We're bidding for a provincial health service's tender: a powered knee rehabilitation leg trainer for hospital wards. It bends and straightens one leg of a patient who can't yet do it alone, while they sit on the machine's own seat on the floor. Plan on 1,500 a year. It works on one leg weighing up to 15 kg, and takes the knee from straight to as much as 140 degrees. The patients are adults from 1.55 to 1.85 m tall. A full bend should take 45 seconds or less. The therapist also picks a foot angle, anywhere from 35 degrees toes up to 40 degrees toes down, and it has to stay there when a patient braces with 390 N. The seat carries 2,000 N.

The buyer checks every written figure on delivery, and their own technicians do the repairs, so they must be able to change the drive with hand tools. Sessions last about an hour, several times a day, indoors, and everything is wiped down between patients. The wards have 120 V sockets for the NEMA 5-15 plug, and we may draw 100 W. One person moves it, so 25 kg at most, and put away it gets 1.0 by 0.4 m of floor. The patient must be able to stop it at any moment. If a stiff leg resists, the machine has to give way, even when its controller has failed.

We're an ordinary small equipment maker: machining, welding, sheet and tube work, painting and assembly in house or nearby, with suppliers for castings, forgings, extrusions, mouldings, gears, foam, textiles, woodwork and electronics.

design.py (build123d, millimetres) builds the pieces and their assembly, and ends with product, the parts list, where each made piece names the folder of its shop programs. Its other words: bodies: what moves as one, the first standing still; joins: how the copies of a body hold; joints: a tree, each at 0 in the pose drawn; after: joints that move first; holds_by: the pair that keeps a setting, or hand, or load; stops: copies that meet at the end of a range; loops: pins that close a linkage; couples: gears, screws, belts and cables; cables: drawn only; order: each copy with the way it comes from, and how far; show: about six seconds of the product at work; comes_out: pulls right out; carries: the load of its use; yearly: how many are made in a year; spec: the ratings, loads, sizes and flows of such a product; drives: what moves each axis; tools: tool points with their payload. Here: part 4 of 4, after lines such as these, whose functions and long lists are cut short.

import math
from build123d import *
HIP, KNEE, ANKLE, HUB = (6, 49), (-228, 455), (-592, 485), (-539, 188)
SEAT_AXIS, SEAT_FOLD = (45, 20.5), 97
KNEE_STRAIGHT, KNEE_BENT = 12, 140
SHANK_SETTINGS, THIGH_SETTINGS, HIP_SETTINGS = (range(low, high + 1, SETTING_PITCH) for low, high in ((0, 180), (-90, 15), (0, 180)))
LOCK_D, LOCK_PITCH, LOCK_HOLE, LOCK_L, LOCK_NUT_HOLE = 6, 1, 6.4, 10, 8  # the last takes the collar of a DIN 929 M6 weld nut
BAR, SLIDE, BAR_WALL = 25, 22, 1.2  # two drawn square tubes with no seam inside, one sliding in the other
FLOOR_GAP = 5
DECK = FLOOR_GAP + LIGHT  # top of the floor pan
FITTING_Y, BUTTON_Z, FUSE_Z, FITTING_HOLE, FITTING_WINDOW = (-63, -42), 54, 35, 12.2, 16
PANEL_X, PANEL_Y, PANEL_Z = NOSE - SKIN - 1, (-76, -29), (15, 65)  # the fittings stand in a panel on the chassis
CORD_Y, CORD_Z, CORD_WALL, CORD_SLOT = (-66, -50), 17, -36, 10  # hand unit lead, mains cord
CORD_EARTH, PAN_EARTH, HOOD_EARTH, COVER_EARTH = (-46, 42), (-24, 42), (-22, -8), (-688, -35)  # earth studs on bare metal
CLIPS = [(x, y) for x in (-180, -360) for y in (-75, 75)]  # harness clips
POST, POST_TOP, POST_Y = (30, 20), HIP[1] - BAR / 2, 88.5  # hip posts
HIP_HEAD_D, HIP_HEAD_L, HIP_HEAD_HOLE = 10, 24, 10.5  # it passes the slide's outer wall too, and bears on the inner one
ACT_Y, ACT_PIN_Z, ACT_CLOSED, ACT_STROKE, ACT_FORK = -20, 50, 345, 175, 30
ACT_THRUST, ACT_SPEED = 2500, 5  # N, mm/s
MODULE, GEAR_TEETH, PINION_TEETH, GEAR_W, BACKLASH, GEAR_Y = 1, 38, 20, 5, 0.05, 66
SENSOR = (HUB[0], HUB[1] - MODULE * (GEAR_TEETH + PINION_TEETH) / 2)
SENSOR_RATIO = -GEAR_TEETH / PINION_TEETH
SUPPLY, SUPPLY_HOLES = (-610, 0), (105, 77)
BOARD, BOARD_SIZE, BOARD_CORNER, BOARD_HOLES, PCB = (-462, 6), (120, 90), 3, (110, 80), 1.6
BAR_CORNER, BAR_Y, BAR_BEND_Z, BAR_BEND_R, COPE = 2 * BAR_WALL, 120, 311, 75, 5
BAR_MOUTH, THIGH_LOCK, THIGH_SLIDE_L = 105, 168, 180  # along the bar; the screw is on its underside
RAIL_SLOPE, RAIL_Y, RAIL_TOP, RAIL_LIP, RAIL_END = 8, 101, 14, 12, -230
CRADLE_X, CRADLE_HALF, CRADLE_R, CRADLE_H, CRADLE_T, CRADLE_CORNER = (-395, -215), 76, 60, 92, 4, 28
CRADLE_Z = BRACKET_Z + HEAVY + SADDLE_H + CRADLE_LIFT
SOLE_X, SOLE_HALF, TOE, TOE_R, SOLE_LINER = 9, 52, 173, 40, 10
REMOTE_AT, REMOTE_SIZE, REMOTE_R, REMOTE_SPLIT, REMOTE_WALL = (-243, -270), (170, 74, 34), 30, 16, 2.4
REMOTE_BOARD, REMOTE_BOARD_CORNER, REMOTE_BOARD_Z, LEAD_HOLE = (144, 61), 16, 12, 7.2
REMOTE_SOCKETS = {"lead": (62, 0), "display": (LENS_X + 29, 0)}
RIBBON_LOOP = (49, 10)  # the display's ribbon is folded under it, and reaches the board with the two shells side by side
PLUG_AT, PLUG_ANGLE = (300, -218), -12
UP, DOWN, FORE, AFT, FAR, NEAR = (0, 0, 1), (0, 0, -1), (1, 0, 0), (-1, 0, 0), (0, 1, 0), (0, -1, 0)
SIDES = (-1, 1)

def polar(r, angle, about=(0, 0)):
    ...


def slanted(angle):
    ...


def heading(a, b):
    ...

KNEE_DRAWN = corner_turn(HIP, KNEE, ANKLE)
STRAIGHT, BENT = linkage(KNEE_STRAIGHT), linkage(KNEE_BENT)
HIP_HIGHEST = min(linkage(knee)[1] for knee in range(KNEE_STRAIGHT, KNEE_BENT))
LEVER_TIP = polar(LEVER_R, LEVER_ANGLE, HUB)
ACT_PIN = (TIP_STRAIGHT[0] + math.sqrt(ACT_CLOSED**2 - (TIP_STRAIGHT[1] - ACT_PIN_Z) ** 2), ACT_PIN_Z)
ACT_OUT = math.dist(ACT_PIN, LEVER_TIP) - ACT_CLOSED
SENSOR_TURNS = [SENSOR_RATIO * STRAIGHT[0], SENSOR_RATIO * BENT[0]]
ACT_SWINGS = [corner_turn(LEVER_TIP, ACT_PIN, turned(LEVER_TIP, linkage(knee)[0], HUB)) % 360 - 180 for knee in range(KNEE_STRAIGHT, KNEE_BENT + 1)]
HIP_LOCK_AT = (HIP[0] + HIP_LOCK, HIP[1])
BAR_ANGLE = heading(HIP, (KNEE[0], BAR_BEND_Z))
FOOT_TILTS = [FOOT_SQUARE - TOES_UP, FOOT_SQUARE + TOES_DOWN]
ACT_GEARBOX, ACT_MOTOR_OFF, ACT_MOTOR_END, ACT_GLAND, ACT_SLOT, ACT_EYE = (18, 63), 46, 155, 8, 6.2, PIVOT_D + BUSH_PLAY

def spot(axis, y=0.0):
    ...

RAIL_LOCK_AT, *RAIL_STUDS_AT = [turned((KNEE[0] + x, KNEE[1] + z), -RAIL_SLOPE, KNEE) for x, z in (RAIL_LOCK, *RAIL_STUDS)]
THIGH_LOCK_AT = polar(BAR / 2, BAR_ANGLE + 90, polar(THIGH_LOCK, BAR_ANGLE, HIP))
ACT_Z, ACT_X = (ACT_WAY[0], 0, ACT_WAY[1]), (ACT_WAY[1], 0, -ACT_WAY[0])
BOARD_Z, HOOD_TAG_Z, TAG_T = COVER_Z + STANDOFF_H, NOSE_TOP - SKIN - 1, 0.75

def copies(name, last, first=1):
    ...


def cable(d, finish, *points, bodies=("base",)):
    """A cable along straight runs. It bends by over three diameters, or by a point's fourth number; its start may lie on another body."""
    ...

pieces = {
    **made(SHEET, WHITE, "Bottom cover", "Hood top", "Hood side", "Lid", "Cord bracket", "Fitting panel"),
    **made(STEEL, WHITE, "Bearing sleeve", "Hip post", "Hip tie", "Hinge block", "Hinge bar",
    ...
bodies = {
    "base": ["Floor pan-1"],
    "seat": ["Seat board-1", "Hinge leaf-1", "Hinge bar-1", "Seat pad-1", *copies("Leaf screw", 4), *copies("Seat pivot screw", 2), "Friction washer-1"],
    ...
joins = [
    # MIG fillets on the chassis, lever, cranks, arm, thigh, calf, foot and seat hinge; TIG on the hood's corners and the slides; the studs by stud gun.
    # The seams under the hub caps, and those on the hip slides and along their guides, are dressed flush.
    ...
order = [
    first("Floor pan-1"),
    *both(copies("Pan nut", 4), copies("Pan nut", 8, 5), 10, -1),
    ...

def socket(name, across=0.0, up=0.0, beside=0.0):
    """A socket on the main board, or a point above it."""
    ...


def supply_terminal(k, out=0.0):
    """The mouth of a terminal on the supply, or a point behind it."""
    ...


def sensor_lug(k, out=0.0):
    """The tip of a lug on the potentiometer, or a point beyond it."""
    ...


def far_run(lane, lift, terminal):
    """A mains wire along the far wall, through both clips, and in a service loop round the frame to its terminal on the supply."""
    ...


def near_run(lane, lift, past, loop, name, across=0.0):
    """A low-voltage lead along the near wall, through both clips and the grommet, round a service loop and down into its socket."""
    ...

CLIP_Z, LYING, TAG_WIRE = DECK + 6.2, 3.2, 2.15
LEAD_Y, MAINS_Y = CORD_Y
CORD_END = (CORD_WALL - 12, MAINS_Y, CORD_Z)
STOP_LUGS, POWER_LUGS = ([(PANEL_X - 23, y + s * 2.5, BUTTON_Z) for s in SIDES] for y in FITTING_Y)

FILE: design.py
NEUTRAL_LUGS, LIVE_LUGS = ([(PANEL_X - 31, y + s * 2.5, FUSE_Z) for s in SIDES] for y in FITTING_Y)
GLAND = spot(polar(ACT_MOTOR_END + ACT_GLAND, heading(ACT_PIN, LEVER_TIP), ACT_PIN), ACT_Y + ACT_MOTOR_OFF)
LEAD_END = (REMOTE_AT[0] + REMOTE_SOCKETS["lead"][0] + 4, REMOTE_AT[1], REMOTE_SPLIT)
DISPLAY_SOCKET = (REMOTE_AT[0] + REMOTE_SOCKETS["display"][0], REMOTE_AT[1])
RIBBON_FOLD, RIBBON_HIGH, RIBBON_LOW = DISPLAY_SOCKET[0] - RIBBON_LOOP[0], *(REMOTE_SIZE[2] - REMOTE_WALL - down for down in (5.2, 8.3))


def behind(point, x):
    return x, *point[1:]


# Supply rails, inside the base
#   mains 110-240 V, 1.5 A: plug, cord, a T2A fuse in live and in neutral, their lugs under boots, supply. The plug is the mains disconnect, and no button carries mains.
#     Earth: the cord to its own stud on the pan; from a second stud one wire to the hood and one to the supply, and from there one to the bottom cover.
#   24 V, 4.5 A: supply, red and black 1 mm2, main board: 4 A fuse, stop relay, shunt, two reversing relays (10 A), MOSFET chopper, five-core 0.75 mm2 lead, actuator (3 A peak).
#     The worm locks itself, so there is no brake. The actuator's Hall pulses give its speed and place; the controller checks them against the potentiometer.
#     It holds both ends of the stroke for each setting to the leg; the knee's angles below are those of the frame as drawn.
#     The amplified shunt (1 V an ampere) tells the controller how stiff the leg is; it reverses at the level that is set, 30 N m at the knee at most.
#   Overload, without the controller: comparators trip at 1.1 A (590 N at the rod, 58 N m at a knee of 90 degrees). Only while the bending relay is in does
#     the limit rise toward straight, from 1.1 A at 67 degrees to 2.8 A at 12, where lifting a 15 kg leg asks 2100 N (2.6 A). A broken wiper gives 1.1 A.
#     A trip swaps both reversing relays, so that the leg goes back the way it came for 3 s, and then stops the drive; an overload that lasts 0.5 s stops it sooner.
#     The controller only listens to this channel, through 47k or more.
#   24 V, 0.1 A: through the power button on the nose (two wires) to the converter, and on through the stop button (two wires) to the coils of all three relays.
#     A resistor ahead of the converter damps the button's leads at switch-on, and limits the inrush.
#   5 V, 0.15 A: step-down converter on the main board: controller, latch, Hall sensor, angle potentiometer (three wires), and by the six-core lead the hand unit,
#     its five keys and its display (four-way ribbon).
#   Stop: either button, the hand unit's Stop key, a cut lead or the end of a back-off clears a latch, and all three relays drop. Only the Start key, on a core of its own, sets it again.
#     The controller reads the latch and the motor's rail, and so finds a welded contact.
#   Every lead to the main board ends in a keyed plug. Service loops let the bottom cover come down 100, and the hood stand beside the chassis.
cables = [
    cable(6, "black rubber", (*polar(-40, PLUG_ANGLE, PLUG_AT), 13.5), (*polar(-65, PLUG_ANGLE, PLUG_AT), 13.5, 150), (175, -188, LYING, 200), (68, -180, LYING, 30), (68, MAINS_Y, LYING),
          (8, MAINS_Y, LYING), (-20, MAINS_Y, CORD_Z), CORD_END),
    cable(6, "black rubber", LEAD_END, (-130, REMOTE_AT[1], REMOTE_SPLIT, 100), (-70, -262, LYING, 150), (50, -280, LYING, 72), (44, -160, LYING, 80), (60, -120, LYING, 60),
          (60, LEAD_Y, LYING), (8, LEAD_Y, LYING), (-20, LEAD_Y, CORD_Z), (-54, LEAD_Y, CORD_Z), (-85, -73.5, CLIP_Z), *near_run(1.5, 0, 4, 30, "hand unit")),
    cable(2, "brown plastic", CORD_END, (-57, MAINS_Y + 2, CORD_Z), behind(LIVE_LUGS[0], -57), LIVE_LUGS[0]),
    cable(2, "brown plastic", LIVE_LUGS[1], behind(LIVE_LUGS[1], -34), (-34, 56, FUSE_Z), (-44, 73, CLIP_Z - 1), *far_run(-2, -1, 0)),
    cable(2, "blue plastic", CORD_END, (-56, MAINS_Y - 2, CORD_Z), behind(NEUTRAL_LUGS[1], -52), NEUTRAL_LUGS[1]),
    cable(2, "blue plastic", NEUTRAL_LUGS[0], behind(NEUTRAL_LUGS[0], -30), (-42, -58, 44), (-42, 56, 44), (-52, 75, CLIP_Z + 2), *far_run(0, 2, 1)),
    cable(2, "green plastic", CORD_END, (-60, MAINS_Y, CORD_Z - 3), (-60, -20, DECK + 4), (CORD_EARTH[0], 10, DECK + TAG_WIRE), (CORD_EARTH[0], CORD_EARTH[1] - 10, DECK + TAG_WIRE)),
    cable(2, "green plastic", (PAN_EARTH[0], PAN_EARTH[1] + 10, DECK + TAG_T + TAG_WIRE), (PAN_EARTH[0], 77, DECK + TAG_T + TAG_WIRE), *far_run(2, -1, 2)),

    cable(2, "green plastic", (PAN_EARTH[0], PAN_EARTH[1] - 10, DECK + TAG_WIRE), (PAN_EARTH[0], 10, DECK + TAG_WIRE), (PAN_EARTH[0], 10, 64), (PAN_EARTH[0], 72, 64), (-200, 72, 64),
          (-200, 72, HOOD_TAG_Z - TAG_WIRE), (HOOD_EARTH[0], 72, HOOD_TAG_Z - TAG_WIRE), (HOOD_EARTH[0], HOOD_EARTH[1] + 10, HOOD_TAG_Z - TAG_WIRE)),
    cable(2, "green plastic", (COVER_EARTH[0], COVER_EARTH[1] + 10, FLOOR_GAP + TAG_WIRE), (COVER_EARTH[0], 8, FLOOR_GAP + TAG_WIRE),
          supply_terminal(2, SUPPLY[0] - 59.3 - COVER_EARTH[0]), supply_terminal(2)),
    *[cable(2.4, colour, supply_terminal(k), turn, (*turn[:2], 50), (*plug[:2], 50), plug)
      for colour, k, s in (("black plastic", 4, 1), ("red plastic", 5, -1)) for turn, plug in [(supply_terminal(k, 14), socket("supply", 0, 9, 2 * s))]],
    cable(5, "black rubber", GLAND, (GLAND[0] - 30, GLAND[1], GLAND[2] + 8), (-325, 30, 25), (-365, 30, 25), (-365, socket("motor")[1], 66), socket("motor", up=66 - BOARD_Z - PCB),
          socket("motor", up=9), bodies=("actuator case", "actuator case", "base")),
    *[cable(1.4, "yellow plastic", lug, behind(lug, -30 - 2 * k), (-50, CLIPS[0][1] + lane, CLIP_Z + lift), *near_run(lane, lift, -3, 22 - 2 * k, "buttons", 2.5 * k - 3.75))
      for k, (lug, lane, lift) in enumerate(zip(POWER_LUGS[::-1] + STOP_LUGS[::-1], (-2.2, -3.2, -3.2, -2.2), (2.6, 0.8, -0.8, -2.6)))],
    *[cable(1.2, colour, sensor_lug(k), sensor_lug(k, 60), (2 * k - 440, 50, 110 + 2 * k), (2 * k - 440, 47, 60 - 2 * k),
            socket("sensor", 2.5 * k, 45 - 2 * k), socket("sensor", 2.5 * k, 7))
      for k, colour in ((-1, "red plastic"), (0, "white plastic"), (1, "black plastic"))],
    cable(1, "grey plastic", (DISPLAY_SOCKET[0] - 2.5, REMOTE_AT[1], RIBBON_HIGH), (RIBBON_FOLD, REMOTE_AT[1], RIBBON_HIGH),
          (RIBBON_FOLD, REMOTE_AT[1] + RIBBON_LOOP[1], RIBBON_LOW), (*DISPLAY_SOCKET, RIBBON_LOW), (*DISPLAY_SOCKET, REMOTE_BOARD_Z + 6)),
]


def lock_screws(name, on, length, places):
    """The near and the far screw of one setting, each at its (place, way out)."""
    return [{"name": f"{side} {name}", "type": "screw", "on": on, "moves": f"{side} {name}", "at": at, "axis": way, "pitch": LOCK_PITCH,
             "range": [0, 360 * (length + 4) / LOCK_PITCH], "comes_out": True} for side, (at, way) in zip(("near", "far"), places)]


HIP_SCREWS = lock_screws("hip screw", "base", HIP_HEAD_L + LOCK_L, [(spot(HIP_LOCK_AT, s * POST_Y), (0, s, 0)) for s in SIDES])
THIGH_SCREWS = lock_screws("thigh screw", "thigh slides", LOCK_L, [(spot(THIGH_LOCK_AT, s * BAR_Y), slanted(BAR_ANGLE + 90)) for s in SIDES])
RAIL_SCREWS = lock_screws("rail screw", "calf", LOCK_L, [(spot(RAIL_LOCK_AT, s * RAIL_Y), (0, s, 0)) for s in SIDES])
THIGH_CLOSED = BAR / 2 - BAR_MOUTH
LOCKED = dict.fromkeys(["hip place", "thigh length", "shank length"], 0)  # the settings stand while the drive runs


def while_set(joint, screws, shank=0):
    """A length is set with its screws out and the drive at rest. The shank goes first, as the frame must reach to the hip."""
    standing = {**LOCKED, "actuator": 0, "shank length": shank}
    out = {screw["name"]: screw["range"][1] for screw in screws + RAIL_SCREWS * bool(shank)}
    return {**out, **{name: at for name, at in standing.items() if name != joint}}


product = {
    "name": "Electric knee, ankle and hip trainer",
    "yearly": 1500,
    "pieces": pieces,
    "bodies": bodies,
    "joins": joins,
    # Every hinge turns anticlockwise as seen from the near side.
    "joints": [
        {"name": "actuator swing", "type": "hinge", "on": "base", "moves": "actuator case", "at": spot(ACT_PIN, ACT_Y), "axis": NEAR, "range": [min(ACT_SWINGS), max(ACT_SWINGS)]},
        {"name": "actuator", "type": "slide", "on": "actuator case", "moves": "actuator rod", "at": spot(LEVER_TIP, ACT_Y), "axis": ACT_Z, "range": [-ACT_OUT, ACT_STROKE - ACT_OUT], "after": LOCKED},
        {"name": "swing arm", "type": "hinge", "on": "base", "moves": "swing arm", "at": spot(HUB), "axis": NEAR, "range": [BENT[0], STRAIGHT[0]]},
        {"name": "sensor", "type": "hinge", "on": "base", "moves": "sensor", "at": spot(SENSOR, GEAR_Y), "axis": NEAR, "range": SENSOR_TURNS},
        {"name": "hip place", "type": "slide", "on": "base", "moves": "hip slides", "at": spot(HIP, -POST_Y), "axis": FORE, "range": [0, HIP_SETTINGS[-1]],
         "after": while_set("hip place", HIP_SCREWS, SHANK_SETTINGS[-1]), "holds_by": ["Hip slide-1", "Hip guide-1"]},
        {"name": "hip", "type": "hinge", "on": "hip slides", "moves": "thigh slides", "at": spot(HIP), "axis": NEAR, "range": [HIP_HIGHEST, STRAIGHT[1]]},
        {"name": "thigh length", "type": "slide", "on": "thigh slides", "moves": "thigh", "at": spot(polar(BAR_MOUTH, BAR_ANGLE, HIP), -BAR_Y), "axis": slanted(BAR_ANGLE),
         "range": [THIGH_CLOSED, THIGH_SETTINGS[-1]], "comes_out": True,
         "after": while_set("thigh length", THIGH_SCREWS, SHANK_SETTINGS[6]), "holds_by": ["Thigh slide-1", "Thigh bar-1"]},
        {"name": "knee", "type": "hinge", "on": "thigh", "moves": "knee rails", "at": spot(KNEE), "axis": NEAR, "range": [KNEE_STRAIGHT - KNEE_DRAWN, KNEE_BENT - KNEE_DRAWN]},
        {"name": "shank length", "type": "slide", "on": "knee rails", "moves": "calf", "at": spot(RAIL_STUDS_AT[0], -RAIL_Y), "axis": slanted(180 - RAIL_SLOPE),
         "range": [0, SHANK_SETTINGS[-1]], "after": while_set("shank length", RAIL_SCREWS), "holds_by": ["Near ankle rail-1", "Near knee rail-1"]},
        *HIP_SCREWS, *THIGH_SCREWS, *RAIL_SCREWS,
        {"name": "ankle", "type": "hinge", "on": "calf", "moves": "foot", "at": spot(ANKLE), "axis": NEAR, "range": FOOT_TILTS, "holds_by": ["Quadrant-1", "Clamp spacer-1"]},
        {"name": "seat", "type": "hinge", "on": "base", "moves": "seat", "at": spot(SEAT_AXIS), "axis": NEAR, "range": [0, SEAT_FOLD], "holds_by": ["Friction washer-1", "Hinge block-2"]},
    ],
    "loops": [{"between": ["actuator rod", "swing arm"], "at": spot(LEVER_TIP, ACT_Y), "axis": NEAR},
              {"between": ["calf", "swing arm"], "at": spot(ANKLE), "axis": NEAR}],
    "couples": [{"follows": "sensor", "drive": "swing arm", "ratio": SENSOR_RATIO, "between": ["Sensor pinion-1", "Sensor gear-1"]}],
    "stops": [{"joint": "ankle", "at": at, "between": ["Quadrant-1", "Clamp bolt-1"]} for at in FOOT_TILTS]
    + [{"joint": "hip", "at": STRAIGHT[1], "between": [buffer, "Hood top-1"]} for buffer in copies("Stop buffer", 2)]
    + [{"joint": "seat", "at": SEAT_FOLD, "between": ["Hinge leaf-1", "Hinge block-2"]},
       {"joint": "hip place", "at": 0, "between": ["Pivot boss-1", "Hip guide-1"]},
       {"joint": "hip place", "at": HIP_SETTINGS[-1], "between": ["Tail pin-1", "Hip guide-1"]},
       {"joint": "thigh length", "at": THIGH_CLOSED, "between": ["Thigh bar-1", "Pivot drum-1"]},
       {"joint": "shank length", "at": 0, "between": ["Rail spacer-1", "Near ankle rail-1"]},
       {"joint": "shank length", "at": SHANK_SETTINGS[-1], "between": ["Rail spacer-2", "Near ankle rail-1"]}],
    "drives": [{"joint": "actuator", "by": ["Actuator case-1", "Actuator rod-1"], "rated": ACT_THRUST, "peak": ACT_THRUST, "speed": ACT_SPEED}],
    "tools": [{"on": "Cradle-1", "at": [sum(CRADLE_X) / 2, 0, CRADLE_Z + CRADLE_R], "payload_kg": 15}],
    "carries": [{"on": ["Seat pad-1"], "newtons": 2000}, {"on": ["Calf liner-1"], "newtons": 150}],
    "cables": cables,
    "order": order,
    # The controller turns back just short of the actuator's end switches.
    "show": [{"move": {**LOCKED, **move}, "seconds": seconds} for move, seconds in (
        ({"actuator": 0.1 - ACT_OUT}, 1.2), ({"actuator": ACT_STROKE - ACT_OUT - 0.5}, 2.2), ({"actuator": 0}, 1.4), ({"ankle": 38}, 0.4), ({"ankle": -40}, 0.6), ({"ankle": 0}, 0.3))],
    "spec": {"grams": 23100, "volts": 120, "watts": 100,
             "work": [{"drive": "actuator", "by": "motor", "out": "knee", "travel": KNEE_BENT - KNEE_STRAIGHT, "newtons": 30000, "rated": ACT_THRUST}],
             "loads": [{"on": "Sole plate-1", "newtons": 390, "way": AFT, "at": [ANKLE[0] + SOLE_X, 0, ANKLE[1] + 40]},
                       {"on": "Ankle axle-1", "newtons": 900, "way": slanted(heading(KNEE, ANKLE) + STRAIGHT[2] - STRAIGHT[0]), "at": spot(ANKLE)}]},
}
